We sell woodworking machines to home workshops and small joiners, and we have nothing that brings boards to an even thickness by sanding. We want a 10-inch drum sander on its own stand, with powered feed.

1. About 1,500 a year, at a middle price: cost matters, but it must not feel flimsy.
2. It takes boards up to 250 mm wide, 6 to 70 mm thick, down to 150 mm long, and up to 25 kg.
3. The user sets thickness by hand to 0.1 mm, with no more than 40 N, and can lock it. Boards come out even across their width within 0.2 mm.
4. The abrasive runs at 10 to 13 m/s. It is ordinary abrasive cloth, changed without taking the drum out.
5. Feed speed is adjustable; its top speed is 2.5 to 3.5 m/min, loaded or light.
6. Boards are held down with an adjustable force, never below 40 N or above 150 N in all.
7. It runs from a grounded 120 V, 60 Hz, 15 A outlet (NEMA 5-15), can be locked off, and doesn't restart after a power cut.
8. Dust leaves through a standard 4-inch (101.6 mm) hose.
9. Covers over drum and drives open only with a tool. The drum can't touch the feed surface at any setting.
10. Boards enter 700 to 850 mm above the floor. The machine stands within 1,150 x 700 mm and weighs at most 85 kg.
11. One person can wheel it across a workshop floor. It stands firm in use.
12. The stand ships knocked down, and the buyer builds it with ordinary hand tools.

We do fabrication, machining, painting and assembly ourselves, and buy from the usual foundries, moulders, extruders, forges, spring makers, platers and electrical suppliers.

**Design reasoning**

**What the board does to the machine**

The motor sets the cutting load. With 1,100 W at 11.7 m/s, the drum can drag on a board with 1,100 / 11.7 = 94 N. The feed must push against that. The hold-down force and the cut also press upward on the head, so evenness depends on how well the head is guided. The other loads are a 25 kg board on the conveyor and the whole machine being tipped onto its wheels.

**Drum size without gearing**

A four-pole motor turns at about 1,700 rpm. A 130 mm drum with 1 mm cloth measures 132 mm and gives pi x 0.132 x 1,700 / 60 = 11.7 m/s. A 100 mm drum would give 9.1 m/s and a 150 mm drum 13.5 m/s, both outside the range. So the motor can drive the shaft directly through a jaw coupling. A belt drive would shorten the machine, but it adds pulleys, tensioning and a side load on the bearings. Direct drive makes the machine 1,014 mm long, which the 1,150 mm allows. The drum's underside runs against the feed, so it can't snatch the board through.

**One column, with the free end clamped**

Either the conveyor or the head can move. A moving conveyor would change the working height by up to 75 mm from setting to setting and upset the user's outfeed supports, so the head moves.

Two columns with linked screws would guide it best, but they need a second casting, a second pair of ways and a chain. The drum is only 260 mm long, so I use one column. The motor hangs outside it and partly balances the drum housing inside it. Brass liners, brought up by set screws, leave 0.04 mm of play over 134 mm of guide. Across the drum that is 0.04 / 134 x 260 = 0.08 mm. A knob then clamps the free end to a slotted steel plate. Shims under the table peel in 0.05 mm leaves to set it parallel.

An M16 x 1.5 screw raises the head. For 0.1 mm the handwheel turns 24 degrees, or 28 mm at the 67 mm crank. The height scale is marked only every 2 mm, so the wheel has 15 moulded marks of its own, which pass a fixed pointer on the screw's cap. Lifting about 300 N takes 300 x 7.5 x tan 11.6° / 67 = 7 N at the crank, plus friction in the ways. The lead angle is under 2 degrees, so the thread holds itself. Locked nuts stop the head at 80 mm, and a stop screw stops it at 5 mm.

**Castings where faces must line up**

Frame, conveyor support and drum housing are sand-cast A356 aluminium. At this volume patterns are easier to repay than large dies, and a welded frame would move before machining. In iron, the walls, bridge and ways of frame and housing alone (about 2.8 litres) would add some 12 kg and take the machine past 85 kg. Only the motor mount is iron, because it slides on the ways and carries the screw's thread. The castings ask for 1.5 degrees of draft, 2 mm fillets and 2 to 4 mm of stock on milled faces. Two 8 mm dowels locate the housing on the mount.

**Cloth that stays tight**

A ready-made sleeve would have to go on over the drum's end, which means taking out a bearing. A strip 82 mm wide winds on in a helix with the drum in place. A spring clamp holds its start. At the other end a sprung arm takes up stretch: 15 degrees at 54 mm radius is 14 mm, against 8 mm if the 1,585 mm strip stretches by 0.5%.

The drum is a 6061 extrusion with a 5 mm rim, three webs, clamp flats and bosses for balancing holes, all in one section. A rolled tube would need welded ends and separate clamp seats. The C45 shaft is pressed in and runs in two sealed 6205 bearings.

**Holding short boards**

A belt carries a 150 mm board past the drum, which hand feeding can't do safely. One pressure roller stands before the drum and one behind it, 120 mm apart, so such a board is under at least one all the time it is being sanded. At 22 mm diameter they clear the abrasive by 5 mm at rest and 3 mm when fully lifted.

Each of the four springs has a rate of about 3.7 N/mm and is pressed 6 mm with a board in: 4 x 22 N plus 15 N of roller weight is about 104 N. The screws move 1 mm each way, until their heads or the nuts locked on them meet the yokes. At 4 x 3.7 = 14.8 N/mm that gives 89 to 119 N. While only one roller is on the board, it gets half of that. With 3.5 mm each way, one roller could be left with 26 N, and both could reach 156 N.

**Feed and table**

A 24 V worm gear motor at 36 rpm drives a 26 mm roller under a 1 mm belt: pi x 27 x 36 = 3.05 m/min. A dial sets the speed. Running light, the belt would reach an estimated 3.9 m/min, so the motor has a speed sensor, by which the dial's control holds 36 rpm as far as the motor's torque reaches.

The table is folded 3.04 mm sheet. Under 250 N, the flat top alone would sag about 0.6 mm over its 304 mm width. A welded 8 x 20 mm rib, working with a 100 mm strip of the top, cuts that to about 0.04 mm.

**A stand that ships flat**

A welded stand would ship as a box 720 x 560 x 670 mm. Four folded legs and eight braces in 1.9 mm sheet pack flat. Carriage bolts hold themselves in square holes, so each nut needs one spanner. The legs splay 6 degrees for a wider base.

The wheels hang 1 mm clear of the floor, so the machine stands on rubber feet until it is tipped. Two handles swing up, stop square to the legs, and hang down when not in use.

**How the rest is made and bought**

Most sheet pieces are laser-cut, folded in stock gauges and then painted or plated. Shafts and rollers are turned. The ABS hood and the glass-filled nylon handwheel and lock knob are injection-moulded, which asks for draft and thin, cored walls. The polyethylene elbow is blown. Motors, bearings, couplings, wheels, belt, cloth, switch, fasteners and most of the electrics are bought.

**Order of assembly**

1. Build the stand, with its wheels and handles.
2. Join frame and support with the two rails, and bolt them down.
3. Fit leadscrew, mount, liners and stop.
4. Build the conveyor and set it on its shims.
5. Bolt on the motor, then the housing with drum and rollers.
6. Add hood with its elbow, slotted plate and knob.
7. Set liners, shims, belt tracking and roller force.

**Check against the brief**

1. *Volume and price:* the processes suit 1,500 a year; not costed, which must be done before release. Whether it feels flimsy is for a prototype to show.
2. *Boards:* sizes met. The opening is 5 to 80 mm, the cloth covers about 255 mm of the drum's 260 mm, and the rollers are 120 mm apart. The table is sized for 25 kg, but feeding such a board at full cut is to be tested.
3. *Setting:* the force is met by calculation, at about 10 N with friction. Setting to 0.1 mm is met by the handwheel's 15 marks, each worth 1.5 / 15 = 0.1 mm. *Lock:* met, the knob clamps the head to the slotted plate. *Evenness:* to be tested; play and one shim leaf add up to about 0.12 mm.
4. *Abrasive:* met, 11.7 m/s, changed in place.
5. *Feed:* met by calculation when running light, 3.05 m/min with the dial full up, as the speed sensor keeps the motor at 36 rpm. Not shown at the heaviest cut, where the motor's torque is barely enough (see below).
6. *Hold-down:* met by calculation, 89 to 119 N under both rollers and at least 44 N while only one is on the board. On a thick board the first roller can rise 2 mm more, which adds 2 x 3.7 x 2 = 15 N and makes 134 N at most. Springs 10% weak or strong would still give 41 to 145 N, so their drawing must ask for that tolerance on load.
7. *Supply:* met on ratings. The drum motor has a 12 A breaker and the feed is fused at 0.63 A. The switch is keyed and drops out when power fails.
8. *Hose:* met, 101.6 mm.
9. *Covers:* met. Screws hold the hood and guards. One more, through the dust port, holds the elbow, which would otherwise pull off by hand and leave a 4-inch opening above the drum. *Drum clear of belt:* met as long as the stop screw stays as set, 5 mm.
10. *Height, space, mass:* met, at 768 mm, 1,014 x 633 mm and 75 kg.
11. *Moving:* missed. I put the centre of mass 531 mm from the axle and the grips 878 mm, so 736 x 531 / 878 = 445 N in two hands, which is heavy. Pedal-lowered swivel castors at all four legs must replace the two wheels and lift the feet clear, at some cost; the pedal force has to be worked out. The model below doesn't have these castors, and can't be released without them. *Standing firm:* to be tested.
12. *Stand:* met; it bolts together, and the feet push on.

**Weak spots I accept, except the first three**

- The hood has a screw but no interlock, so the user must unplug the machine before opening it. A switch on the hood must make the main switch drop out as it opens. Its place out of the dust, its wiring to the main switch's release and the time that the drum runs on have to be worked out. The model below doesn't have this switch, and can't be released without it.
- The drum motor would draw more than its 12 A breaker allows if it really gave 1,100 W for long. The power that it can hold within 12 A has to be worked out from its data, and a more efficient motor chosen if that is too little for the cut.
- At the heaviest cut the feed needs an estimated 2.6 N m of the 2.8 N m available. That is too close for an estimate: the torque has to be measured with a 25 kg board, and a stronger gear motor fitted if it falls short.
- Balance holes suit nominal sizes. Skimming and balancing each drum on its shaft are steps still to be set up.
- The blown elbow thins to an estimated 1.1 mm in places.
- The height pointer passes the frame's raw cast edge by under 1 mm, so the fitter checks it.

design.py (build123d, millimetres) builds the pieces and their assembly, and ends with product, the parts list, where each made piece names the folder of its shop programs. Its other words: bodies: what moves as one, the first standing still; joins: how the copies of a body hold; joints: a tree, each at 0 in the pose drawn; after: joints that move first; holds_by: the pair that keeps a setting, or hand, or load; stops: copies that meet at the end of a range; couples: gears, screws, belts and cables; springs: their two ends; cables: drawn only; order: each copy with the way it comes from, and how far; show: about six seconds of the product at work; slings: cloth or cord fast to two bodies; in_place: wound, tied or threaded where it sits; carries: the load of its use; yearly: how many are made in a year; spec: the ratings, loads, sizes and flows of such a product. Part 1 of 4:

FILE: design.py
"""10-inch drum sander on a wheeled stand. The drum lies along x, and boards are fed toward +y."""
from collections import namedtuple
from math import acos, atan, atan2, cos, degrees, hypot, radians, sin, tan

from build123d import *


X, Y, Z = Vector(1, 0, 0), Vector(0, 1, 0), Vector(0, 0, 1)
BOTH = (1, -1)
CUT, KEEP = Mode.SUBTRACT, Mode.INTERSECT
FOIL, THIN, DRAWN, SHEET, THICK, PLATE = 0.76, 1.21, 1.52, 1.9, 3.04, 4.76  # stock gauges
RADIUS = {FOIL: 3.2, THIN: 1.5, SHEET: 2, THICK: 3.2}  # inside the bends
PITCH = {3: 0.5, 4: 0.7, 5: 0.8, 6: 1, 8: 1.25, 10: 1.5, 12: 1.75, 16: 1.5}
DRAFT, STOCK, FILLET, CORNER = 1.5, 2, 2, 10  # castings: draft, machining stock, inside radius, the corner that the end mill leaves

# Stand: places on a leg are (in from its corner, down its face)
STAND_H, HALF_L, HALF_W, SPLAY = 670, 290, 210, 6
LEAN = sin(radians(SPLAY))
LEG_TOP, LEG_FOOT = (89, 2), (48, 663)
TOP_BOLTS, LOW_BOLTS = [(61, 27), (40, 55)], [(36, 355), (36, 388)]
TOP_BRACE, LOW_BRACE, BRACE_INSET, TOP_FLANGE = 78, (340, 409), 8, 44
HOLD_X, HOLD_Y = 268, 182
FOOT_H, SOLE_H, SQUEEZE = 29, 14, 0.3
WHEEL_D, WHEEL_W, AXLE_D, AXLE_X, AXLE_Z = 135, 38, 12, -446, 68.5
BRACKET_Y, BRACKET_SPAN, WHEEL_BOLTS = 219, (505, 615), [(28, 529), (28, 596)]
WHEEL_Y = BRACKET_Y + THICK + 2.7
PIN_Y = WHEEL_Y + WHEEL_W + 5.7
HANDLE_Y, HANDLE_DOWN, HANDLE_SCREWS, PIVOT_H = 185, 118, (24, -97), 20
TUBE_D, TUBE_WALL, TUBE_SPAN, GRIP_FROM = 22, 1.5, (9, 180), 80
FORK_W, PIVOT_HOLE = TUBE_D + 4 * SHEET + 1.2, 6.5

# Base: heights are above the stand
DRUM_X, SUPPORT_X, FRAME_X = -58, -244, 189
SEAT_H, SUPPORT_W, EAR_H, PAD_X = 59, 31, 15, -6
TABLE_SCREW_X, TABLE_SCREW_Y = 171, 90
RAIL_X, RAIL_L, RAIL_H, RAIL_T, RAIL_Y, RAIL_Z = -47, 312, 40, 10, 150, 23.5
RAIL_BOLTS = [(i * 143, k * 9.5) for i in BOTH for k in BOTH]
STAY_BOLT_Y, STAY_BOLT_Z = 66, 39
FRAME_H, FRAME_OUT, FRAME_IN, FRAME_FRONT, FRAME_BACK, FRAME_FOOT = 475, 153.5, 143, -66, 96, 12
WAY_T, WAY_Y, WAY_SPAN, SIDE_PLAY = 12, 116, (73, 328), 0.12
SCREW_X, CAP_D, CAP_T, CAP_H, CAP_PCD = -6, 70, 9, 17, 55
STOP_X, STOP_SEAT = 12, 50
SHIM = 0.5  # under each foot of the table: leaves are peeled off until it lies parallel to the drum

# Head: its origin is the middle of the drum
BELT_H, BELT_T, OPENING, OPENINGS = 768, 1, 62, (5, 80)
DRUM_D, DRUM_L, ABRASIVE = 130, 260, 1
HEAD_Z = BELT_H + OPENING + DRUM_D / 2 + ABRASIVE
DOWN, UP = (gap - OPENING for gap in OPENINGS)
CASE_L, CASE_W, CASE_WALL, CASE_TOP, CASE_FRONT, CASE_LOW = 178, 96, 8.5, 53, 34, -61
FLANGE_X, FLANGE_T, FLANGE_H = FRAME_X + WAY_T / 2 - DRUM_X, 9, 78
SEAT_X, RETAINER_BOLT, STUD_Z = 179.5, 43, -49
BEARING_D, BEARING_BORE, BEARING_W = 52, 25, 15  # 6205
PINCH = 0.3  # each retainer stops so far short of the bearing's middle, so that the bolts clamp its outer ring
BEARING_X = SEAT_X + DRAWN + PINCH
FLANGE_BOLTS = [(i * 58, k * 58) for i in BOTH for k in BOTH]
DOWEL_D, DOWEL_L, DOWELS = 8, 24, [(72, 30), (-72, -30)]  # they centre the housing on the motor
MOTOR_RIM, MOTOR_PCD, SPIGOT_D = 160, 130, 110  # face flange FT130 of IEC 60072 frame 80
MOTOR_BOLTS = [(i * MOTOR_PCD / 8 ** 0.5, k * MOTOR_PCD / 8 ** 0.5) for i in BOTH for k in BOTH]
MOUNT_T, MOUNT_H, WING_Y, WING_H, LUG_SPAN = 15, 80, 140, 70, (134, 152)
GIB_W, GIB_T, GIB_Y, GIB_SCREWS = 40, 8, 107, (-52, 0, 52)
LINER_W, LINER_T, LINER_Y, LINER_SEAT, PLAY = 20, 4, 128, 1, 0.04  # the gibs' set screws bring the liners up to the ways
SHAFT_D, NOSE_D, SEAT_L, STUB_D, STUB_X, DRUM_BORE = 32, 30, 50, 19, 192, 120
WEB_ANGLE, BOSS_R, BOSS_D = 53, 46, 14
CLAMP_X, CLAMP_W, CLAMP_PAD, SLOT_W, SLOT_L, SLOT_ANGLE = 118, 16, 57, 3.2, 24, 32
STRIP_PITCH, STRIP_GAP, TIP_W, TAIL_W = 84, 0.3, 20, 10
TAIL_ANGLE = 240  # from slot to slot, the 82 x 1585 strip makes three turns and so many degrees, with 25 and 33 tucked in
ARM_SWING, ARM_R, ARM_Z, JAW_R, JAW_W, JAW_Z = 15, 57, DRUM_L / 2 + 0.2, 44, 20, -39  # the tension arm swings so far each way
DRUM_JAWS, FEED_JAWS = (54, STUB_D, 21, 14), (28, 10, 14, 8)  # couplings: outside, bore, hub, jaws
PRESS_D, PRESS_L, PRESS_Y, PRESS_DROP, PRESS_LIFT = 22, 280, 60, 1, 3
PRESS_Z = (PRESS_D - DRUM_D) / 2 - ABRASIVE - PRESS_DROP
YOKE_X, YOKE_SCREW, LUG_W, LUG_H, SPRING_X, ROD_FLAT = 162, (135, 77), 14, 16, 153, 3
GUARD_X, GUARD_SPAN, GUARD_FOOT, GUARD_SCREWS, LEDGE_H = 214, (-29.5, 49), 24.5, [(-5, 70), (9, -70)], 10
HOOD_EAVE, HOOD_WALL, BAND_X, BAND_W, BAND_H = 81, 3, 72, 26, 1.2
PORT_D, PORT_SEAT, PORT_TOP = 101.6, 108, 141  # 4-inch dust hose
PORT_SCREW_Z, PORT_GRIP = 13, 5.18  # the elbow's screw: its height above the elbow's end, and from its head to its nut
NUB_Z, NUB_H, NUB_ARC, NUB_RAMP = 22, 0.7, 12, 1.5  # three nubs catch in the elbow's groove, and their ramps let it go again
ELBOW_RISE, ELBOW_R, ELBOW_NOSE, ELBOW_WALL = 68, 56, 65, 2.2
PULL_Z, PULL_X, PULL_BASE, LOCK_Z = 49, 70, 4, 24
HINGE_X, HINGE_T, HINGE_SCREWS, HINGE_OPEN = 110, 8, (12.5, 12.5), 120
POINTER_Z, POINTER_SCREWS = 34, (205, 219)
HUB_H, RIM_D, RIM_SPAN, CRANK_R, HUB_BORE = 19.5, 158, (19, 40), 67, 14
KNOB_D, KNOB_SPAN = 58, (20, 43)

# Conveyor: its origin is the middle of the table, level with the rollers
ROLLER_D, ROLLER_Y, JOURNAL_D, BELT_W = 26, 273, 10, 280
TABLE_W, TABLE_L, TABLE_FOOT = 155, 256, 125
BED_Z = BELT_H - BELT_T - ROLLER_D / 2
BUSH_D, BUSH_L, BUSH_RIM = 14, 8, 2
INFEED_BOLTS, BOX_SCREWS, SLIDE_SCREWS = (-220, -245), (-195, -245), (205, 229)
TAKEUP_TAB, SLIDE_LUG, TAKEUP_OUT, SPACER_H, SLACK = 167, 245, 15.5, 2.5, 3
RIB_L, RIB_T, RIB_H = 296, 8, 20
BOX_W, BOX_FRONT, BOX_REAR, BOX_LOW, BOX_HIGH, BOX_SLOPE = 91, -335, -172, -45, 66, 17
SEAM, RELIEF = 0.4, 0.5  # between the box's walls, and at the ends of its bends
BOX_BOLT_X, BOX_BOLTS, GLAND_Y, GLANDS = 22, (36, -30), -192, (-20, 15, 50)
SWITCH_AT, SWITCH_SCREW, DIAL_AT = (46, 121), 22, (46, 57)
RECTIFIER_AT, TERMINAL_SCREWS = (-250, 44), [(-299, -2), (-315, -2)]
FUSE_AT, FUSE_FOOT = (28, -298), 14
TRANSFORMER_AT, TRANSFORMER_FOOT, EARTH_AT, COVER_EARTH = (46, -222), 41, (60, -312), (-318, -24)
BOARD_AT, BOARD_SIZE, BOARD_T, BOARD_HOLES = (-254, 53), (68, 40), 1.6, [(i * 30, k * 16) for i in BOTH for k in BOTH]
TERMINAL_X, TERMINAL_Y, PLUG_X, SENSOR_AT = -28, (8.5, 3.5, -3.5, -8.5), 29, (-16, -14)  # on the board: supply and motor; potentiometer; the feed motor's speed sensor
GEAR_PILOT, GEAR_BOLTS = 24, [(32 * cos(radians(a)), 32 * sin(radians(a))) for a in (30, 150, 270)]
FEED_HUB_X = TABLE_W + 26

# A tapped hole is "tapped" right through or "blind", and a counterbore is "flat"; a pocket is a box that the end mill clears, coming from "up"
Bore = namedtuple("Bore", "at along d depth kind", defaults=["drilled"])
Pocket = namedtuple("Pocket", "low high up")


def facing(at, way):
    return Plane(at, z_dir=way).location


def outline(plane, *corners):
    """A face through corners (u, v), rounded at those that give a radius: (u, v, r)."""
    with BuildSketch(plane) as face:
        Polygon(*[c[:2] for c in corners], align=None)
        for u, v, r in (c for c in corners if len(c) == 3):
            fillet(face.vertices().sort_by_distance((u, v, 0))[0], r)
    return face.sketch


def rectangle(plane, u0, u1, v0, v1, r=0):
    return outline(plane, *[(u, v, r) if r else (u, v) for u, v in ((u0, v0), (u1, v0), (u1, v1), (u0, v1))])


def disc(plane, d, *centres):
    with BuildSketch(plane) as face, Locations(*centres or [(0, 0)]):
        Circle(d / 2)
    return face.sketch


def slot(plane, a, b, width):
    (u, v), (du, dv) = a, (b[0] - a[0], b[1] - a[1])
    with BuildSketch(plane) as face, Locations((u + du / 2, v + dv / 2)):
        SlotCenterToCenter(hypot(du, dv), width, rotation=degrees(atan2(dv, du)))
    return face.sketch


def gusset(plane, a, b, centre, r):
    """A face from the edge a-b out round a circle, which lies to the left of that edge."""
    def tangent(p, side):
        return Vector(centre) + (Vector(p) - centre).normalized().rotate(Axis.Z, side * degrees(acos(r / (Vector(p) - centre).length))) * r

    with BuildSketch(plane) as face:
        with BuildLine():
            sides = Polyline(tangent(a, -1), a, b, tangent(b, 1))
            TangentArc(sides @ 1, sides @ 0, tangent=sides % 1)
        make_face()
    return face.sketch


def symmetric(*corners):
    return [*corners, *[(-u, *rest) for u, *rest in corners[::-1]]]


def pierce(plane, t, d, *centres):
    """Round holes through a wall that lies on plane."""
    if centres:
        extrude(disc(plane, d, *centres), t, mode=CUT)


def square(d, u, v):
    return [(u + i * (d / 2 + 0.4), v + k * (d / 2 + 0.4)) for i, k in ((-1, -1), (1, -1), (1, 1), (-1, 1))]


def squares(plane, t, d, *centres):
    """Holes for the necks of carriage bolts."""
    for u, v in centres:
        extrude(outline(plane, *square(d, u, v)), t, mode=CUT)


def turned(*profile, plane=Plane.XZ, arc=360, mode=Mode.ADD):
    return revolve(outline(plane, *profile), Axis(plane.origin, plane.y_dir), arc, mode=mode)


def drafted(face, *heights, angle=DRAFT, mode=Mode.ADD):
    """Extrudes from the parting by each height, narrowing by angle."""
    face = face.face()
    for height in heights:
        way = face.normal_at() * (height / abs(height))
        solid = Solid.extrude(face, way * abs(height))
        sides = [f for f in solid.faces() if abs(f.normal_at().dot(way)) < 0.5]
        add(solid.draft(sides, Plane(face.center(), z_dir=way), angle), mode=mode)


def flange(plane, a, b, angle, t, length=0):
    """Bends a wall along a-b, with the wall on the right, toward plane's +z. Gives the next wall's plane: x from a to b, y onward."""
    a, b = plane.from_local_coords(a), plane.from_local_coords(b)
    edge = Plane(a, x_dir=b - a, z_dir=plane.z_dir)
    centre = t + RADIUS[t] if angle > 0 else -RADIUS[t]
    section = rectangle(Plane(a, x_dir=b - a, z_dir=-edge.y_dir), 0, (b - a).length, 0, t)
    revolve(section, Axis(a + edge.z_dir * centre, edge.x_dir * (angle / abs(angle))), abs(angle))
    onward = Plane(edge.location * Pos(Z=centre) * Rot(X=angle) * Pos(Z=-centre))
    if length:
        extrude(rectangle(onward, 0, (b - a).length, 0, length), t)
    return onward


def setback(t, angle=90):
    return (RADIUS[t] + t) * tan(radians(angle / 2))


def seen(plane, *points):
    """Points of the piece as (u, v) on plane."""
    return [tuple(plane.to_local_coords(Vector(p)))[:2] for p in points]


def drill(bores):
    add([Solid.make_cylinder(d / 2, depth + 1, Plane(at, z_dir=along).offset(-1)) for at, along, d, depth, _ in bores], mode=CUT)
    for at, along, d, depth, _ in (bore for bore in bores if bore.kind == "blind"):
        add(Solid.make_cylinder((d - PITCH[d]) / 2, depth + 2 * PITCH[d], Plane(at, z_dir=along)), mode=CUT)


def mill(pockets):
    for low, high, up in pockets:
        low, high = (Vector(*map(end, low, high)) for end in (min, max))
        box = Solid.make_box(*(high - low), Plane(low))
        add(box.fillet(CORNER, box.edges().filter_by(Axis((0, 0, 0), up))), mode=CUT)


def inside_corners(part):
    """The long edges of a casting at which two walls meet hollow."""
    def hollow(edge):
        a, b = (face.normal_at(edge @ 0.5) for face in part.faces() if edge in face.edges())
        return a.dot(b) < 0.8 and part.is_inside(edge @ 0.5 + (a - b).normalized() * 0.2)

    return [edge for edge in part.edges() if edge.length > 100 and hollow(edge)]


def stepped(start, *steps):
    """A shaft's profile (r, z) from steps (diameter, z of its end), with the outer corners chamfered."""
    points, ds = [(0, start)], [0, *(d for d, _ in steps), 0]
    for before, (d, end), after in zip(ds, steps, ds[2:]):
        first, last = (0.6 * (d - other > 1.5) for other in (before, after))
        points += [(d / 2 - first, start), (d / 2, start + first), (d / 2, end - last), (d / 2 - last, end)]
        start = end
    return list(dict.fromkeys([*points, (0, start)]))


# ---------------------------------------------------------------- stand

SIDE = Plane((0, 0, 0), x_dir=X, z_dir=(0, -cos(radians(SPLAY)), LEAN))
HALVES = [HALF_L, HALF_W] * 2
FACES = [Pos(Z=STAND_H) * Rot(Z=90 * k) * Pos(Y=-HALVES[k - 1]) for k in range(4)]  # front, handle end, rear, wheel end
CORNERS = [face * Pos(X=-half) for face, half in zip(FACES, HALVES)]
HANDLE_END, WHEEL_END = (Plane(FACES[k] * SIDE.location) for k in (1, 3))
HANDLE_HOLES = [(HALF_W - HANDLE_Y + (HANDLE_DOWN - v) * LEAN, HANDLE_DOWN - v) for v in HANDLE_SCREWS]


def on_leg(inset, down, half=0):
    return inset - down * LEAN - half, -down


def on_face(half, places):
    return [(side * u, v) for side in BOTH for u, v in (on_leg(*place, half) for place in places)]


def make_leg(side_d=0, side_holes=(), end_d=0, end_holes=()):
    angle, inside = degrees(acos(LEAN ** 2)), SIDE.offset(-SHEET)
    top, foot = (on_leg(setback(SHEET, angle) / cos(atan(LEAN)), down) for _, down in (LEG_TOP, LEG_FOOT))
    walls = []
    for d, holes in ((side_d, side_holes), (end_d, end_holes)):
        with BuildPart() as wall:
            extrude(outline(inside, top, foot, (*on_leg(*LEG_FOOT), 2), (*on_leg(*LEG_TOP), 2)), SHEET)
            squares(inside, SHEET, 8, *[on_leg(*place) for place in TOP_BOLTS + LOW_BOLTS])
            pierce(inside, SHEET, d, *[on_leg(*place) for place in holes])
        walls.append(wall.part)
    with BuildPart() as leg:
        add(walls[0])
        flange(inside, foot, top, -angle, SHEET)
        mirror(walls[1], Plane((0, 0, 0), z_dir=X - Y))
    return leg.part


def make_front_wheel_leg():
    return make_leg(end_d=9, end_holes=WHEEL_BOLTS)


def make_rear_wheel_leg():
    return make_leg(9, WHEEL_BOLTS)


def make_front_handle_leg():
    return make_leg(6.6, HANDLE_HOLES)


def make_rear_handle_leg():
    return make_leg(end_d=6.6, end_holes=HANDLE_HOLES)


def make_brace(half, top, bottom, bolts, lip_half, lip, holes=()):
    inside = SIDE.offset(-2 * SHEET)
    with BuildPart() as brace:
        extrude(outline(inside, *symmetric(on_leg(BRACE_INSET, top, half), (*on_leg(BRACE_INSET, bottom, half), 6))), SHEET)
        squares(inside, SHEET, 8, *on_face(half, bolts))
        flange(inside, (-lip_half, -top), (lip_half, -top), SPLAY - 90, SHEET, lip)
        pierce(Plane.XY.offset(-SHEET), SHEET, 11, *holes)
    return brace.part


BRACE_TOP = setback(SHEET, 90 - SPLAY) - SHEET * tan(radians(SPLAY))


def make_long_top_brace():
    return make_brace(HALF_L, BRACE_TOP, TOP_BRACE, TOP_BOLTS, HALF_L - BRACE_INSET + BRACE_TOP * LEAN, TOP_FLANGE, [(i * HOLD_X, HALF_W - HOLD_Y) for i in BOTH])


def make_short_top_brace():
    return make_brace(HALF_W, BRACE_TOP, TOP_BRACE, TOP_BOLTS, HALF_W - TOP_FLANGE - 7, TOP_FLANGE)


def make_long_lower_brace():
    return make_brace(HALF_L, *LOW_BRACE, LOW_BOLTS, HALF_L - 28, 9)


def make_short_lower_brace():
    return make_brace(HALF_W, *LOW_BRACE, LOW_BOLTS, HALF_W - 28, 9)


RAKE = Vector(tan(radians(SPLAY)), tan(radians(SPLAY)), 1)  # along a leg's corner
LEG_END = STAND_H - LEG_FOOT[1] * cos(radians(SPLAY))


def make_foot():
    def angle(z, out, inner, reach):
        return outline(Plane(RAKE * z), (out, out), (reach, out), (reach, inner), (inner, inner), (inner, reach), (out, reach))

    with BuildPart() as foot:
        extrude(outline(Plane.XY, (-4, -4, 4), (54, -4, 2), (54, 7, 2), (7, 54, 2), (-4, 54, 2)), SOLE_H * RAKE.length, RAKE)
        extrude(angle(SOLE_H, -2.5, SHEET + 2.5, 52), (FOOT_H - SOLE_H) * RAKE.length, RAKE)
        extrude(angle(LEG_END, SQUEEZE, SHEET - SQUEEZE, LEG_FOOT[0] - SQUEEZE), FOOT_H, RAKE, mode=CUT)  # grips the leg
        pierce(Plane.XY, SOLE_H, 11, (20, 20))
    return foot.part


def make_front_wheel_bracket():
    (top, bottom), inner = BRACKET_SPAN, BRACKET_Y + setback(THICK)
    face = Plane((-BRACKET_Y, top, 0))
    axle = face.from_local_coords(WHEEL_END.to_local_coords(Vector(AXLE_X, 0, AXLE_Z)))
    with BuildPart() as bracket:
        extrude(outline(face, (inner, -top), (inner, -bottom), *[(HALF_W - 4 + down * LEAN, -down, 2) for down in (bottom, top)]), THICK)
        pierce(face, THICK, 9, *on_face(HALF_W, WHEEL_BOLTS)[2:])
        cheek = flange(face, (inner, -bottom), (inner, -top), 90, THICK)
        extrude(gusset(cheek, (0, 0), (bottom - top, 0), *seen(cheek, axle), 22), THICK)
        pierce(cheek, THICK, AXLE_D + 0.5, *seen(cheek, axle))
    return bracket.part


def make_rear_wheel_bracket():
    return mirror(make_front_wheel_bracket(), Plane.YZ)


AXLE_HALF = PIN_Y + 5
AXLE_HOLES = [Bore((AXLE_D / 2, 0, side * PIN_Y), -X, 4, AXLE_D + 1) for side in BOTH]


def make_axle():
    with BuildPart() as axle:
        Cylinder(AXLE_D / 2, 2 * AXLE_HALF)
        drill(AXLE_HOLES)
    return axle.part


def channel(plane, half, span, t, *corners):
    """Bends both sides of a web up into cheeks, whose corners (v, z, r) are measured on the web's plane."""
    for side in BOTH:
        cheek = flange(plane, *[(side * half, v) for v in span[::-side]], 90, t)
        root = [(v, setback(t)) for v in span]
        extrude(outline(cheek, *[(*seen(cheek, plane.from_local_coords((0, v, z)))[0], *r) for v, z, *r in (*root, *corners)]), t)


def make_handle_base():
    half, span = FORK_W / 2 - setback(SHEET), (HANDLE_SCREWS[1] - 10, HANDLE_SCREWS[0] + 10)
    with BuildPart() as base:
        extrude(rectangle(Plane.XY, -half, half, *span), SHEET)
        pierce(Plane.XY, SHEET, 6.6, *[(0, v) for v in HANDLE_SCREWS])
        channel(Plane.XY, half, span, SHEET, (span[1], 14, 2), (0, PIVOT_H + 15, 10), (-32, 14, 10), (span[0], 14, 2))
        pierce(Plane.YZ.offset(-FORK_W), 2 * FORK_W, PIVOT_HOLE, (0, PIVOT_H))
    return base.part


def make_handle_bracket():
    """The tongue at the back of its web meets the base, and stops the handle square to the leg."""
    web, half, reach = Plane.XZ.offset(-TUBE_D / 2 - SHEET), TUBE_D / 2 - RADIUS[SHEET], 48
    with BuildPart() as bracket:
        extrude(rectangle(web, -half, half, SHEET - PIVOT_H, reach), SHEET)
        channel(web, half, (-12, reach), SHEET, (reach, 10, 2), (5, 23, 6), (-10, 23, 6))
        pierce(Plane.YZ.offset(-FORK_W), 2 * FORK_W, PIVOT_HOLE, (0, 0))
    return bracket.part


TUBE_HOLES = [Bore((TUBE_D / 2, 0, 0), -X, PIVOT_HOLE, TUBE_D + 1)]

def make_handle():
    with BuildPart() as handle:
        add(make_ring(TUBE_D - 2 * TUBE_WALL, TUBE_D, *[z - PIVOT_H for z in TUBE_SPAN]))
        drill(TUBE_HOLES)
    return handle.part


GRIP_L = TUBE_SPAN[1] - GRIP_FROM


def make_grip():
    r, outside = TUBE_D / 2 - 0.4, PIVOT_H - SHEET - 4.6  # hanging, it rests on the base's lower screw
    with BuildPart() as grip:
        turned((r, 0), (outside, 0), (outside, GRIP_L + 5, 8), (0, GRIP_L + 5), (0, GRIP_L), (r, GRIP_L))
    return grip.part


# ---------------------------------------------------------------- base

def rail_holes(x0, end):
    return [Bore((RAIL_X + x - x0, side * RAIL_Y, RAIL_Z + z), -Y * side, 8, 17, "tapped") for side in BOTH for x, z in RAIL_BOLTS if x * end > 0]


RAIL_HOLES = [Bore((x, RAIL_T / 2, z), -Y, 9, RAIL_T + 1) for x, z in RAIL_BOLTS]

def make_rail():
    with BuildPart() as rail:
        Box(RAIL_L, RAIL_T, RAIL_H)
        drill(RAIL_HOLES)
    return rail.part


SUPPORT_POCKETS = [Pocket((PAD_X - 21, -110, 14), (PAD_X, 110, 55), Z),
                   *[Pocket((-62, side * 120, EAR_H), (0, side * 225, EAR_H + 4), Z) for side in BOTH],
                   *[Pocket((SUPPORT_W + 0.5, side * RAIL_Y, 0), (82, side * (RAIL_Y + 21), 46), -Z) for side in BOTH]]
SUPPORT_HOLES = [*[Bore((-HOLD_X - SUPPORT_X, side * HOLD_Y, 0), Z, 11, EAR_H + 4) for side in BOTH],
                 *[Bore((DRUM_X - TABLE_SCREW_X - SUPPORT_X, side * TABLE_SCREW_Y, SEAT_H), -Z, 8, 18, "blind") for side in BOTH],
                 *[Bore((PAD_X, side * STAY_BOLT_Y, STAY_BOLT_Z), X, 8, 18, "blind") for side in BOTH], *rail_holes(SUPPORT_X, -1)]


def support_casting():
    low = -STOCK - 1
    with BuildPart() as casting:
        drafted(outline(Plane.YZ, *symmetric((105, 10, 10), (135, low), (209, low), (209, EAR_H, 3), (122, SEAT_H - low))), SUPPORT_W)
        drafted(rectangle(Plane.YZ.offset(9), -50, 50, 19, 50, 6), SUPPORT_W, angle=-2, mode=CUT)
        drafted(rectangle(Plane.YZ, -96, 96, 18, 51, 6), PAD_X - STOCK)
        for side in BOTH:
            drafted(rectangle(Plane.YZ, side * 134, side * (RAIL_Y + 3.5), 3, 44, 3), 68)
            with BuildPart():
                drafted(rectangle(Plane.YZ, side * 120, side * 220, low, EAR_H - low), -50)
                extrude(gusset(Plane.XY, *[(0, side * y) for y in (135, 209)[::side]], (-HOLD_X - SUPPORT_X, side * (HOLD_Y + 2)), 23.5), 30, both=True, mode=KEEP)
        fillet(inside_corners(casting.part), FILLET)
    return casting.part


def make_support():
    with BuildPart() as support:
        add(support_casting())
        extrude(rectangle(Plane.XY, -60, 80, -220, 220), SEAT_H, mode=KEEP)
        mill(SUPPORT_POCKETS)
        drill(SUPPORT_HOLES)
    return support.part


CAP_BOLTS = [(i * CAP_PCD / 8 ** 0.5, k * CAP_PCD / 8 ** 0.5) for i in BOTH for k in BOTH]
ROOF_T, STOP_RIB, BRIDGE_BACK, EYE_Y, EYE_Z, EYE_BOSS = 12, 72, 30, 125, 402, 36
FRAME_POCKETS = [*[Pocket((end * WAY_T / 2, side * 104, WAY_SPAN[0]), (end * 10, side * (WING_Y + 1.5), WAY_SPAN[1]), X * end) for side in BOTH for end in BOTH],
                 *[Pocket((-7, side * (WAY_Y - 21), WAY_SPAN[0]), (9, side * WAY_Y, WAY_SPAN[1]), -X) for side in BOTH],
                 Pocket((-96, -141, SEAT_H), (FRAME_FRONT + 2, 141, SEAT_H + 21), -X),
                 *[Pocket((62, side * 158, FRAME_FOOT), (FRAME_BACK + 1, side * 222, FRAME_FOOT + 21), X) for side in BOTH],
                 *[Pocket((-120, side * RAIL_Y, 0), (-69.5, side * (RAIL_Y + 21), 46), -Z) for side in BOTH],
                 Pocket((STOP_X - 12, -12, STOP_SEAT - 3), (STOP_X + 12, 12, STOP_SEAT), -Z)]
FRAME_HOLES = [*[Bore((HOLD_X - FRAME_X, side * HOLD_Y, 0), Z, 11, 16) for side in BOTH],
               *[Bore((DRUM_X + TABLE_SCREW_X - FRAME_X, side * TABLE_SCREW_Y, 40), Z, 8, 23, "tapped") for side in BOTH],
               Bore((STOP_X, 0, STOP_SEAT), Z, 6, STOP_RIB - STOP_SEAT, "tapped"),
               Bore((SCREW_X, 0, FRAME_H), -Z, 17.1, ROOF_T + 1, "reamed"),
               *[Bore((SCREW_X + x, y, FRAME_H), -Z, 5, ROOF_T + 1, "tapped") for x, y in CAP_BOLTS],
               *[Bore((-8, side * EYE_Y, EYE_Z), X, 8.5, EYE_BOSS + 9) for side in BOTH], *rail_holes(FRAME_X, 1)]


def frame_casting():
    low, shoulder, crown, under = -2 * STOCK, 468.5, FRAME_H + 3.5, FRAME_H - ROOF_T
    with BuildPart() as casting:
        drafted(outline(Plane.YZ, *symmetric((FRAME_OUT, low), (FRAME_OUT, shoulder, 32), (78, shoulder, 10), (46, crown, 10))), FRAME_FRONT, FRAME_BACK)
        drafted(rectangle(Plane.YZ, -FRAME_OUT - 3, FRAME_OUT + 3, 197, 214), FRAME_BACK)
        extrude(outline(Plane.XZ, (43, 490), (43, 415), (FRAME_BACK, 15), (FRAME_BACK + 1, 490)), 170, both=True, mode=CUT)
        for side in BOTH:
            drafted(outline(Plane.YZ, (side * 78, shoulder - 5), (side * 78, shoulder + 3), (side * (FRAME_OUT + 3), shoulder + 3, 35), (side * (FRAME_OUT + 3), 0), (side * 78, 0)), -27, 8)
        drafted(outline(Plane.YZ, *symmetric((FRAME_IN, low - 9), (FRAME_IN, 458, 22), (76, 458, 15), (46, under, 15))), FRAME_FRONT - 1, FRAME_BACK + 1, angle=-DRAFT, mode=CUT)
        drafted(rectangle(Plane.YZ, -147, 147, STOP_SEAT - STOCK, SEAT_H + 4), -94, BRIDGE_BACK)
        drafted(rectangle(Plane.YZ, -147, 147, SEAT_H, STOP_RIB), -5, 5)
        drafted(rectangle(Plane.YZ, -11, 11, SEAT_H, STOP_RIB), 22)
        for side in BOTH:
            drafted(rectangle(Plane.YZ, side * 147, side * 209, low, FRAME_FOOT + 4), -69, FRAME_BACK)
            drafted(rectangle(Plane.YZ, side * 134, side * (RAIL_Y + 4.5), 2, 45, 3), -107)
            drafted(rectangle(Plane.YZ, side * (TABLE_SCREW_Y - 12), side * (TABLE_SCREW_Y + 12), 38, 56, 4), -90)
            drafted(outline(Plane.YZ, (side * (WAY_Y - STOCK), SEAT_H), (side * 147, SEAT_H), (side * 147, 440), (side * 130, 461), (side * (WAY_Y - STOCK), 461)), -WAY_T / 2 - STOCK, WAY_T / 2 + STOCK)
            drafted(rectangle(Plane.YZ, side * 112, side * 147, 378, 424), -8, 17)
            drafted(disc(Plane.YZ, 20, (side * EYE_Y, EYE_Z)), EYE_BOSS)
            for z in (378, 416):
                with BuildPart():
                    drafted(rectangle(Plane.YZ, side * 112, side * 149, z, z + 8), -42)
                    extrude(outline(Plane.XY, (0, side * 104), (0, side * 150), (-46, side * 150)), FRAME_H, mode=KEEP)
        fillet(inside_corners(casting.part), FILLET)
    return casting.part


def make_frame():
    with BuildPart() as frame:
        add(frame_casting())
        extrude(rectangle(Plane.XY, -120, 120, -220, 220), FRAME_H, mode=KEEP)
        mill(FRAME_POCKETS)
        drill(FRAME_HOLES)
    return frame.part


def make_support_plate():
    with BuildPart() as plate:
        extrude(outline(Plane.XY, *symmetric((97, -22, 10), (97, 12, 8), (27, 40, 90), (27, 270, 10))), PLATE)
        extrude(slot(Plane.XY, (0, 68), (0, 243), 8.6), PLATE, mode=CUT)
        pierce(Plane.XY, PLATE, 9, (STAY_BOLT_Y, 0), (-STAY_BOLT_Y, 0))
    return plate.part


def ticks(marks, t, width=0.15):
    """Sinks marks (from, to) into the top of a plate."""
    extrude([slot(Plane.XY.offset(t), a, b, width).face() for a, b in marks], -0.3, mode=CUT)


SCALE_TICKS = [((1.5, z), (5 if z % 10 else 10, z)) for z in range(0, OPENINGS[1] + 1, 2)]


def make_height_scale():
    with BuildPart() as strip:
        extrude(rectangle(Plane.XY, 0, 15, -5, OPENINGS[1] + 5, 1), FOIL)
        ticks(SCALE_TICKS, FOIL)
    return strip.part


# ---------------------------------------------------------------- height setting

MOUNT_X = FRAME_X + WAY_T / 2
LUG_X, PAD_H, MOUNT_CORE, HEAD_SINK = SCREW_X - WAY_T / 2, WAY_T + LINER_T + 0.5, SPIGOT_D - 5, 8.5
MOUNT_POCKETS = [Pocket((-STOCK - 1, -97, -95), (0, 97, MOUNT_H + 6), -X),
                 *[Pocket((-PAD_H - 3, side * (WAY_Y - SIDE_PLAY), -85), (0, side * (WING_Y + 6), 85), -X) for side in BOTH],
                 *[Pocket((-PAD_H - 3, side * 94, -82), (-PAD_H, side * 120, 82), -X) for side in BOTH],
                 Pocket((-32, -45, LUG_SPAN[1]), (4, 45, LUG_SPAN[1] + 21), -X)]
MOUNT_HOLES = [Bore((MOUNT_T, 0, 0), -X, SPIGOT_D + 0.1, MOUNT_T + 3, "milled"), *[Bore((MOUNT_T, y, z), -X, DOWEL_D - 0.02, MOUNT_T + 3, "reamed") for y, z in DOWELS],
               *[bore for y, z in MOTOR_BOLTS for bore in (Bore((MOUNT_T, y, z), -X, 9, MOUNT_T + 3), Bore((0, y, z), X, 14, HEAD_SINK, "flat"))],
               *[Bore((0, y, z), X, 10, MOUNT_T, "tapped") for y, z in FLANGE_BOLTS],
               *[Bore((-PAD_H, side * GIB_Y, z), X, 8, 15, "blind") for side in BOTH for z in GIB_SCREWS],
               Bore((LUG_X, 0, LUG_SPAN[1]), -Z, 16, LUG_SPAN[1] - LUG_SPAN[0] + 1, "tapped")]


def mount_casting():
    back, top, thick = Plane.YZ.offset(MOUNT_T + STOCK), LUG_SPAN[1] + 3, MOUNT_T + 2 * STOCK
    with BuildPart() as casting:
        drafted(outline(back, *symmetric((94, -MOUNT_H - STOCK, 6), (94, -WING_H, 4), (WING_Y, -WING_H, 12), (WING_Y, WING_H, 12), (104, WING_H, 6), (24, top, 6))), -thick)
        drafted(disc(back, MOUNT_CORE), -thick, angle=-DRAFT, mode=CUT)
        for side in BOTH:
            window = (6, MOUNT_H + 2), (72, MOUNT_H + 2), (24, LUG_SPAN[0] - 2), (6, LUG_SPAN[0] - 2)
            drafted(outline(back, *[(side * y, z, 5) for y, z in window[::side]]), -thick, angle=-DRAFT, mode=CUT)
            drafted(rectangle(back, side * 97, side * (WAY_Y + 2.5), 3 - WING_H, WING_H - 3, 4), -thick - PAD_H)
        with BuildPart():
            drafted(rectangle(back, -24, 24, LUG_SPAN[0] - 1, top - 0.5), -48)
            extrude(outline(Plane.XY, (9, -38), (9, 38), (LUG_X - 28, 0, 16)), top, mode=KEEP)
        fillet(inside_corners(casting.part), FILLET)
    return casting.part


def make_motor_mount():
    with BuildPart() as mount:
        add(mount_casting())
        extrude(rectangle(Plane.XY.offset(-MOUNT_H), -50, MOUNT_T, -150, 150), 250, mode=KEEP)
        mill(MOUNT_POCKETS)
        drill(MOUNT_HOLES)
    return mount.part


GIB_OFFSET, GIB_L = 12, 2 * WING_H - 6
GIB_HOLES = [Bore((-GIB_T / 2, y - GIB_Y - GIB_OFFSET, z), X, *hole) for y, hole in ((GIB_Y, (9, GIB_T + 1)), (LINER_Y, (6, GIB_T, "tapped"))) for z in GIB_SCREWS]
LINER_SEATS = [Bore((-LINER_T / 2, 0, z), X, 6.2, LINER_SEAT, "flat") for z in GIB_SCREWS]


def make_gib():
    with BuildPart() as gib:
        Box(GIB_T, GIB_W, GIB_L)
        drill(GIB_HOLES)
    return gib.part


def make_gib_liner():
    with BuildPart() as liner:
        Box(LINER_T, LINER_W, GIB_L)
        drill(LINER_SEATS)
    return liner.part


Keyway = namedtuple("Keyway", "width floor start end")
THRUST_H, COLLAR_D, NECK_D, HUB_Z = 9, 26, 22, CAP_H + 1
LOW_RELIEF, TOP_RELIEF = (13.5, -3 - ROOF_T, 1 - ROOF_T), (9.4, HUB_Z + HUB_H - 0.5, 41)  # diameter, from, to
LEADSCREW = stepped(-170, (16, LOW_RELIEF[1]), LOW_RELIEF[::2], (17.01, THRUST_H), (COLLAR_D, THRUST_H + 4), (NECK_D, HUB_Z), (HUB_BORE - 0.04, TOP_RELIEF[1]), TOP_RELIEF[::2], (12, 52))
SCREW_KEYWAY = Keyway(5, HUB_BORE / 2 - 3, HUB_Z + 1.5, HUB_Z + 17.5)


def keyway(width, floor, start, end):
    extrude(slot(Plane.YZ.offset(floor), (0, start + width / 2), (0, end - width / 2), width), width, mode=CUT)


def make_leadscrew():
    with BuildPart() as screw:
        turned(*LEADSCREW)
        keyway(*SCREW_KEYWAY)
    return screw.part


CAP = stepped(0, (CAP_D, CAP_T), (40, CAP_H))
CAP_RECESS, CAP_BORE = (30.02, THRUST_H + 4.3), NECK_D + 0.5  # thrust bearing 51103 and the screw's collar
CAP_HOLES = [Bore((x, y, CAP_T), -Z, 5.5, CAP_T + 1) for x, y in CAP_BOLTS]


def make_cap():
    with BuildPart() as cap:
        turned(*CAP)
        drill([Bore((0, 0, 0), Z, *CAP_RECESS), Bore((0, 0, 0), Z, CAP_BORE, CAP_H), *CAP_HOLES])
    return cap.part


def make_wheel_pointer():  # one of the cap's bolts holds it, and its tip stands beside the handwheel's marks
    reach, tip = RIM_D / 2 + 2 - CAP_PCD / 2 - RADIUS[THIN], HUB_Z + RIM_SPAN[1] - 2 - CAP_T - setback(THIN)
    with BuildPart() as pointer:
        extrude(rectangle(Plane.XY, -6, reach, -5, 5), THIN)
        pierce(Plane.XY, THIN, 5.5, (0, 0))
        arm = flange(Plane.XY, (reach, 5), (reach, -5), 90, THIN)
        extrude(outline(arm, (0, 0), (10, 0), (10, tip - 10), (5, tip, 1), (0, tip - 10)), THIN)
    return pointer.part


DISH = [(22, HUB_H), (50, 31), (56, RIM_SPAN[1])]
WHEEL_TICKS = [[(r * cos(radians(a)), r * sin(radians(a))) for r in (66, 74)] for a in range(0, 360, 24)]  # each is worth 0.1 mm
WHEEL_HOLES, HUB_KEYWAY = [Bore((0, 0, HUB_H), -Z, HUB_BORE, HUB_H, "reamed"), Bore((-CRANK_R, 0, RIM_SPAN[1]), -Z, 9, RIM_SPAN[1] - RIM_SPAN[0])], (5.05, HUB_BORE / 2 + 2.3)


def handwheel_moulding():
    r, (low, top), wall = RIM_D / 2, RIM_SPAN, 3.5
    with BuildPart() as wheel:
        drafted(rectangle(Plane.XY.offset(top), 8, r - 2, -1.5, 1.5), -top, angle=0.6)
        add([wheel.part.rotate(Axis.Z, a) for a in range(60, 360, 60)])
        turned((0, 0), (19, 0), (19, 12), (r, low + 4), (r, top - 2), *[(u, v - 2) for u, v in DISH[::-1]], (0, HUB_H - 2), mode=KEEP)  # ribs
        turned((0, 0), (0, HUB_H), DISH[0], (*DISH[1], 8), (*DISH[2], 2), (r - 0.5, top, 3), (r, low), (r - 3, low), (r - 3.7, top - wall, 1.5), (58, top - wall, 1), (52.3, 28, 10),
               (20.3, HUB_H - 4.5, 1.5), (20, 0), (17.5, 0), (17.2, HUB_H - wall), (11.8, HUB_H - wall), (11.5, 0))
        drafted(disc(Plane.XY.offset(top - 2), 16, (-CRANK_R, 0)), -13)
        drafted(disc(Plane.XY.offset(low), 8.6, (-CRANK_R, 0)), top, angle=0.6, mode=CUT)
        drafted(disc(Plane.XY, HUB_BORE - 0.6), HUB_H, angle=0.6, mode=CUT)
        ticks(WHEEL_TICKS, top, 0.8)
    return wheel.part


def make_handwheel():
    width, floor = HUB_KEYWAY
    with BuildPart() as wheel:
        add(handwheel_moulding())
        drill(WHEEL_HOLES)
        extrude(rectangle(Plane.XY, 0, floor, -width / 2, width / 2), HUB_H, mode=CUT)
    return wheel.part


def knob_body(inset):
    r, (low, top) = KNOB_D / 2 - inset, KNOB_SPAN
    with BuildPart() as body:
        with BuildSketch(Plane.XY.offset(low)) as star:
            Circle(r)
            with PolarLocations(KNOB_D / 2 + 7, 6):
                Circle(12 + inset, mode=CUT)
        drafted(star.sketch, top - low)
        turned((0, low), (r + 1, low), (r + 1, top - 11, 8), (20 - inset / 3, top - inset), (0, top - inset), mode=KEEP)
    return body.part


KNOB_HOLE = [Bore((0, 0, 0), Z, 9, 12)]


def knob_moulding():
    with BuildPart() as knob:
        add(knob_body(0))
        add(knob_body(3), mode=CUT)
        drafted(disc(Plane.XY.offset(KNOB_SPAN[1] - 2), 17), 2 - KNOB_SPAN[1], angle=0.6)
        drafted(disc(Plane.XY, 8.9), KNOB_SPAN[1] - 3, angle=0.6, mode=CUT)
    return knob.part


def make_lock_knob():
    with BuildPart() as knob:
        add(knob_moulding())
        drill(KNOB_HOLE)
    return knob.part


# ---------------------------------------------------------------- head

FRONT, BACK = (Plane((0, -side * CASE_W, 0), x_dir=X * side, z_dir=(0, -side * cos(radians(DRAFT)), sin(radians(DRAFT)))) for side in BOTH)
HINGE_PLACES = [(i * HINGE_X + k * HINGE_SCREWS[0], HINGE_SCREWS[1]) for i in BOTH for k in BOTH]
RIM = [(-150, CASE_FRONT), (-88, CASE_FRONT), (-58, CASE_TOP), (150, CASE_TOP)]


def below_rim():
    return extrude(outline(Plane.YZ, *RIM, (150, -99), (-150, -99)), 250, both=True, mode=Mode.PRIVATE)


def through_wall(plane, u, v, d, depth, kind="drilled"):
    return Bore(plane.from_local_coords((u, v)), -plane.z_dir, d, depth, kind)


CASE_POCKETS = [Pocket((SEAT_X, -65, -40), (SEAT_X + 21, 65, 40), Z), Pocket((-SEAT_X - 4, -62, -75), (-SEAT_X, 62, 50), -X),
                *[Pocket((FLANGE_X - FLANGE_T - 21, side * 22, end * 44), (FLANGE_X - FLANGE_T, side * 84, end * FLANGE_H), Z * end) for side in BOTH for end in BOTH],
                Pocket((FLANGE_X - FLANGE_T - 5, -55, -11), (FLANGE_X, 55, 11), X),
                *[Pocket((end * YOKE_SCREW[0] - 21, side * 64, -LUG_H - 3), (end * YOKE_SCREW[0] + 21, side * 86, -LUG_H), -Z) for end in BOTH for side in BOTH]]
CUP_SEAT = BEARING_D + 2 * DRAWN + 0.1  # centres the inner retainer's cup
CASE_HOLES = [*[Bore((end * SEAT_X, 0, 0), -X * end, d, depth, "milled") for end in BOTH for d, depth in ((CUP_SEAT, 12), (60, 2))],
              *[Bore((end * SEAT_X, side * RETAINER_BOLT, 0), -X * end, 9, 12) for end in BOTH for side in BOTH],
              Bore((-SEAT_X, 0, STUD_Z), X, 8, 10, "tapped"), *[Bore((FLANGE_X, y, z), -X, 11, FLANGE_T + 1) for y, z in FLANGE_BOLTS],
              *[Bore((FLANGE_X, y, z), -X, DOWEL_D + 0.02, FLANGE_T + 6, "reamed") for y, z in DOWELS],
              *[Bore((end * YOKE_SCREW[0], side * YOKE_SCREW[1], -LUG_H), Z, 5, LUG_H, "tapped") for end in BOTH for side in BOTH],
              *[Bore((GUARD_X + x, side * y, LEDGE_H), -Z, 5, 2 * LEDGE_H + 1, "tapped") for x, y in GUARD_SCREWS for side in BOTH],
              *[through_wall(BACK, u, CASE_TOP - v, 5, 8, "tapped") for u, v in HINGE_PLACES],
              *[through_wall(FRONT, x, POINTER_Z, 4, 8, "tapped") for x in POINTER_SCREWS],
              through_wall(FRONT.offset(BAND_H), 0, LOCK_Z, 6, 10, "tapped")]

def housing_casting():
    inner_l, inner_w, tab, end_x = CASE_L - CASE_WALL, CASE_W - CASE_WALL, FLANGE_X - FLANGE_T - 4, FLANGE_X + 4
    with BuildPart() as casting:
        drafted(rectangle(Plane.XY, -CASE_L, CASE_L, -CASE_W, CASE_W), CASE_TOP, CASE_LOW)
        drafted(rectangle(Plane.XY, -inner_l, inner_l, -inner_w, inner_w, 4), CASE_TOP, CASE_LOW, angle=-DRAFT, mode=CUT)
        drafted(rectangle(Plane.XY, -SEAT_X - 3, -CASE_L + 3, -11, 11), CASE_LOW)
        for side in BOTH:
            drafted(rectangle(Plane.XY, side * (CASE_L - 3), side * (SEAT_X + 3), -55, 55), 38, -38)
            drafted(outline(Plane.XY, (-CASE_L, side * (CASE_W - 2)), (218, side * (CASE_W - 2)), (218, side * (CASE_W + 11)), (-CASE_L, side * (CASE_W + 1))), 14, -20)
            for x, high in ((-74, 3), (167, 9)):
                loft([rectangle(Plane.XY.offset(z), x - w, x + w, side * (CASE_W - 4), side * (CASE_W + h)) for z, w, h in ((CASE_LOW, 7, -1.4), (-18, 8.2, high), (0, 8.6, high + 0.5), (12, 8.2, high), (CASE_FRONT, 7.5, -0.7))], ruled=True)
            loft([rectangle(Plane.XY.offset(z), 4 - CASE_L, -CASE_L - h, side * 68 - w, side * 68 + w) for z, w, h in ((CASE_LOW, 2.5, -1), (0, 4, 10), (CASE_TOP, 2.5, -1))], ruled=True)
            for x in (-YOKE_SCREW[0], YOKE_SCREW[0]):  # lugs for the yokes
                drafted(rectangle(Plane.XY, x - LUG_W / 2, x + LUG_W / 2, side * (YOKE_SCREW[1] - 8), side * (inner_w + 4), 3), -LUG_H - STOCK)
        drafted(rectangle(Plane.XY, -11, 11, -CASE_W - BAND_H, 3 - CASE_W), CASE_FRONT)
        add(below_rim(), mode=KEEP)
        drafted(rectangle(Plane.XY, inner_l - 5, SEAT_X + 9, -SHAFT_D / 2 - 1, SHAFT_D / 2 + 1), CASE_LOW, angle=-DRAFT, mode=CUT)  # lets the shaft in
        for side in BOTH:
            with BuildPart():
                drafted(outline(Plane.XY, *[(x, side * y, *r) for x, y, *r in ((inner_l, CASE_W), (end_x, CASE_W), (end_x, 34), (tab, 34), (tab, inner_w, 3), (inner_l, inner_w))]), FLANGE_H, -FLANGE_H)
                extrude(outline(Plane.XZ, (inner_l + 3, CASE_LOW), (210, CASE_LOW), (tab, -FLANGE_H), (end_x, -FLANGE_H), (end_x, FLANGE_H), (tab, FLANGE_H), (CASE_L, CASE_FRONT), (inner_l + 3, CASE_FRONT)), 99, both=True, mode=KEEP)
            drafted(rectangle(Plane.XY, 202, tab + 3, side * 58, side * (inner_w + 3)), LEDGE_H, -LEDGE_H)
        fillet(inside_corners(casting.part), FILLET)
    return casting.part


def make_drum_housing():
    with BuildPart() as housing:
        add(housing_casting())
        split(bisect_by=Plane.YZ.offset(FLANGE_X), keep=Keep.BOTTOM)
        mill(CASE_POCKETS)
        drill(CASE_HOLES)
    return housing.part


RETAINER_CUP = (BEARING_D / 2, BEARING_W / 2 - PINCH, 1, 2)  # radius, depth, inner radii at the floor and the flange
RETAINER_HOLE = 42


def retainer_section(reach):
    r, depth, floor, lip = RETAINER_CUP
    return [(0, depth), (r, depth, floor), (r, 0, lip + DRAWN), (reach, 0)], [(reach, DRAWN), (r + DRAWN, DRAWN, lip), (r + DRAWN, depth + DRAWN, floor + DRAWN), (0, depth + DRAWN)]


def retainer_outline():
    return outline(Plane.XY, (RETAINER_BOLT + 20, 0, 11), (0, 43, 35), (-RETAINER_BOLT - 20, 0, 11), (0, -43, 35))


def make_retainer():
    inside, outside = retainer_section(60)
    with BuildPart() as retainer:
        turned(*inside, *outside)
        extrude(retainer_outline(), BEARING_W, mode=KEEP)
        pierce(Plane.XY, BEARING_W, RETAINER_HOLE, (0, 0))
        squares(Plane.XY, DRAWN, 8, (RETAINER_BOLT, 0), (-RETAINER_BOLT, 0))
    return retainer.part


SHOULDER = BEARING_X - BEARING_W / 2
DRUM_SHAFT = stepped(-SHOULDER - 16, (BEARING_BORE + 0.01, -SHOULDER), (NOSE_D, DRUM_L / 2 - SEAT_L), (SHAFT_D, SHOULDER), (BEARING_BORE + 0.01, STUB_X), (STUB_D, STUB_X + DRUM_JAWS[2]))
DRUM_KEYWAY = Keyway(6, STUB_D / 2 - 3.5, STUB_X + 1.5, STUB_X + 19.5)

ARM_GROOVE = (30.3, ARM_Z + SHEET + 0.2, ARM_Z + SHEET + 1.8)  # for a retaining ring DIN 471


def make_drum_shaft():
    with BuildPart() as shaft:
        turned(*DRUM_SHAFT)
        add(make_ring(ARM_GROOVE[0], SHAFT_D + 2, *ARM_GROOVE[1:]), mode=CUT)
        keyway(*DRUM_KEYWAY)
    return shaft.part


def polar(r, angle, z=0):
    return Vector(r, 0, z).rotate(Axis.Z, angle)


CLAMP_PLANE = Plane(Rot(Z=-SLOT_ANGLE) * Plane.YZ.location * Pos(0, -CLAMP_X, CLAMP_PAD))
# The shaft is pressed into a bored seat at each end of the hub until its step meets the hub's, and its knurl goes in last
HUB_SEATS = [Bore((0, 0, end * DRUM_L / 2), -Z * end, d - 0.05, SEAT_L) for end, d in zip(BOTH, (SHAFT_D, NOSE_D))]
HUB_RELIEF = Bore((0, 0, DRUM_L / 2), -Z, NOSE_D + 0.5, DRUM_L - SEAT_L + 2)
CLAMP_SCREW_H = DRUM_D / 2 - CLAMP_PAD - 0.3
CLAMP_HOLE = through_wall(CLAMP_PLANE.offset(CLAMP_SCREW_H), 0, 0, 4.5, 9)
# Two holes balance the strip clamp. On its shaft, each drum is then skimmed, and trimmed to G6.3 by drilling the bosses at both ends
BOSS_HOLES = [*[Bore(polar(BOSS_R, WEB_ANGLE - turn, -DRUM_L / 2), Z, 10, depth) for turn, depth in ((0, 30), (120, 50))],
              Bore(polar(BOSS_R, WEB_ANGLE, DRUM_L / 2), -Z, 5, 12, "blind")]


def drum_section():
    """The extrusion's three voids, each with a flat that can take the strip clamp; each web has a boss."""
    with BuildSketch() as voids:
        Circle(DRUM_BORE / 2)
        Circle(22, mode=CUT)
        with PolarLocations(DRUM_D / 4, 3, WEB_ANGLE):
            Rectangle(DRUM_D / 2, 5, mode=CUT)
        with PolarLocations(BOSS_R, 3, WEB_ANGLE):
            Circle(BOSS_D / 2, mode=CUT)
        with PolarLocations(CLAMP_PAD + 5, 3, -SLOT_ANGLE):
            Rectangle(10, 50, mode=CUT)
        fillet([v for v in voids.vertices() if Vector(v).length < BOSS_R + BOSS_D / 2], 3)
    return voids.sketch


def make_drum():
    with BuildPart() as drum:
        Cylinder(DRUM_D / 2, DRUM_L)
        extrude(drum_section(), DRUM_L, both=True, mode=CUT)
        drill([*HUB_SEATS, HUB_RELIEF, CLAMP_HOLE, *BOSS_HOLES])
        for end, angle in ((-1, 0), (1, TAIL_ANGLE)):
            extrude(slot(Plane.YZ.rotated((0, 0, angle)).offset(DRUM_BORE / 2 - 1), (0, end * (DRUM_L / 2 - SLOT_L)), (0, end * DRUM_L), SLOT_W), 9, mode=CUT)
        with Locations(CLAMP_PLANE.offset(CLAMP_SCREW_H + 0.5)):
            Cone(5, 0.5, 4.5, rotation=(180, 0, 0), align=(Align.CENTER, Align.CENTER, Align.MIN), mode=CUT)
    return drum.part


def make_strip_clamp():  # pinches the strip's leading tip
    foot, half = Plane.XY.offset(-FOIL), CLAMP_W / 2
    with BuildPart() as clamp:
        extrude(rectangle(foot, -8, 8, -half, half), FOIL)
        pierce(foot, FOIL, 4.5, (0, 0))
        leaf = flange(foot, (8, half), (8, -half), -25, FOIL, 35.4)
        flange(leaf, (0, 35.4), (CLAMP_W, 35.4), -60, FOIL, 14)
    return clamp.part


ARM_ANGLE = TAIL_ANGLE + ARM_SWING
STOP_ANGLE, WEIGHT_R, WEIGHT_SPAN = WEB_ANGLE + 360 - ARM_ANGLE, 53, (132, 240)  # on the arm: the shoulder screw, and the sector that balances the finger
SHOULDER_D, SHOULDER_L = 6, 10
COIL_WIRE, COIL_R, COIL_TURNS, COIL_PITCH, COIL_Z, COIL_LEGS, HOOK_R, HOOK_L = 2.2, 20, 3.5, 2.6, 5, (46, 27), 3, 15
COIL_START = STOP_ANGLE - degrees(acos((COIL_R + (COIL_WIRE + SHOULDER_D) / 2) / BOSS_R))
COIL_END = COIL_START - 360 * COIL_TURNS
HOOK_AT = polar(COIL_R, COIL_END) + polar(COIL_LEGS[1] + HOOK_R, COIL_END - 90)
SPRING_TIPS = polar(COIL_R, COIL_START, COIL_Z) + polar(COIL_LEGS[0], COIL_START + 90), HOOK_AT + Z * (COIL_Z + COIL_TURNS * COIL_PITCH - HOOK_R - HOOK_L)
JAW = Plane((JAW_R, 0, JAW_Z), x_dir=Z, z_dir=-Y)


def make_tension_arm():  # it turns on the drum's shaft, and its finger draws the strip's tail on
    back, inner = setback(SHEET), JAW_R - JAW_W / 2
    with BuildPart() as arm:
        with BuildSketch() as blank:
            Circle(WEIGHT_R)
            add(outline(Plane.XY, (0, 0), *[tuple(polar(2 * ARM_R, angle))[:2] for angle in WEIGHT_SPAN]), mode=KEEP)
            fillet([v for v in blank.vertices() if Vector(v).length > 1], 3)
            add(outline(Plane.XY, (0, back), (ARM_R, back), (ARM_R - 5, 16, 3), (0, 23)))
            Circle(23)
            Circle(SHAFT_D / 2 + 0.15, mode=CUT)
            SlotArc(Edge.make_circle(BOSS_R, start_angle=STOP_ANGLE - ARM_SWING + 0.3, end_angle=STOP_ANGLE + ARM_SWING - 0.3), SHOULDER_D + 0.5, mode=CUT)
        extrude(amount=SHEET)
        pierce(Plane.XY, SHEET, COIL_WIRE + 0.4, tuple(HOOK_AT)[:2])
        finger = flange(Plane.XY, (ARM_R, back), (inner, back), -90, SHEET, 6 - JAW_Z - RADIUS[SHEET])
        pierce(finger, SHEET, 4.5, *seen(finger, JAW.origin))
    return arm.part
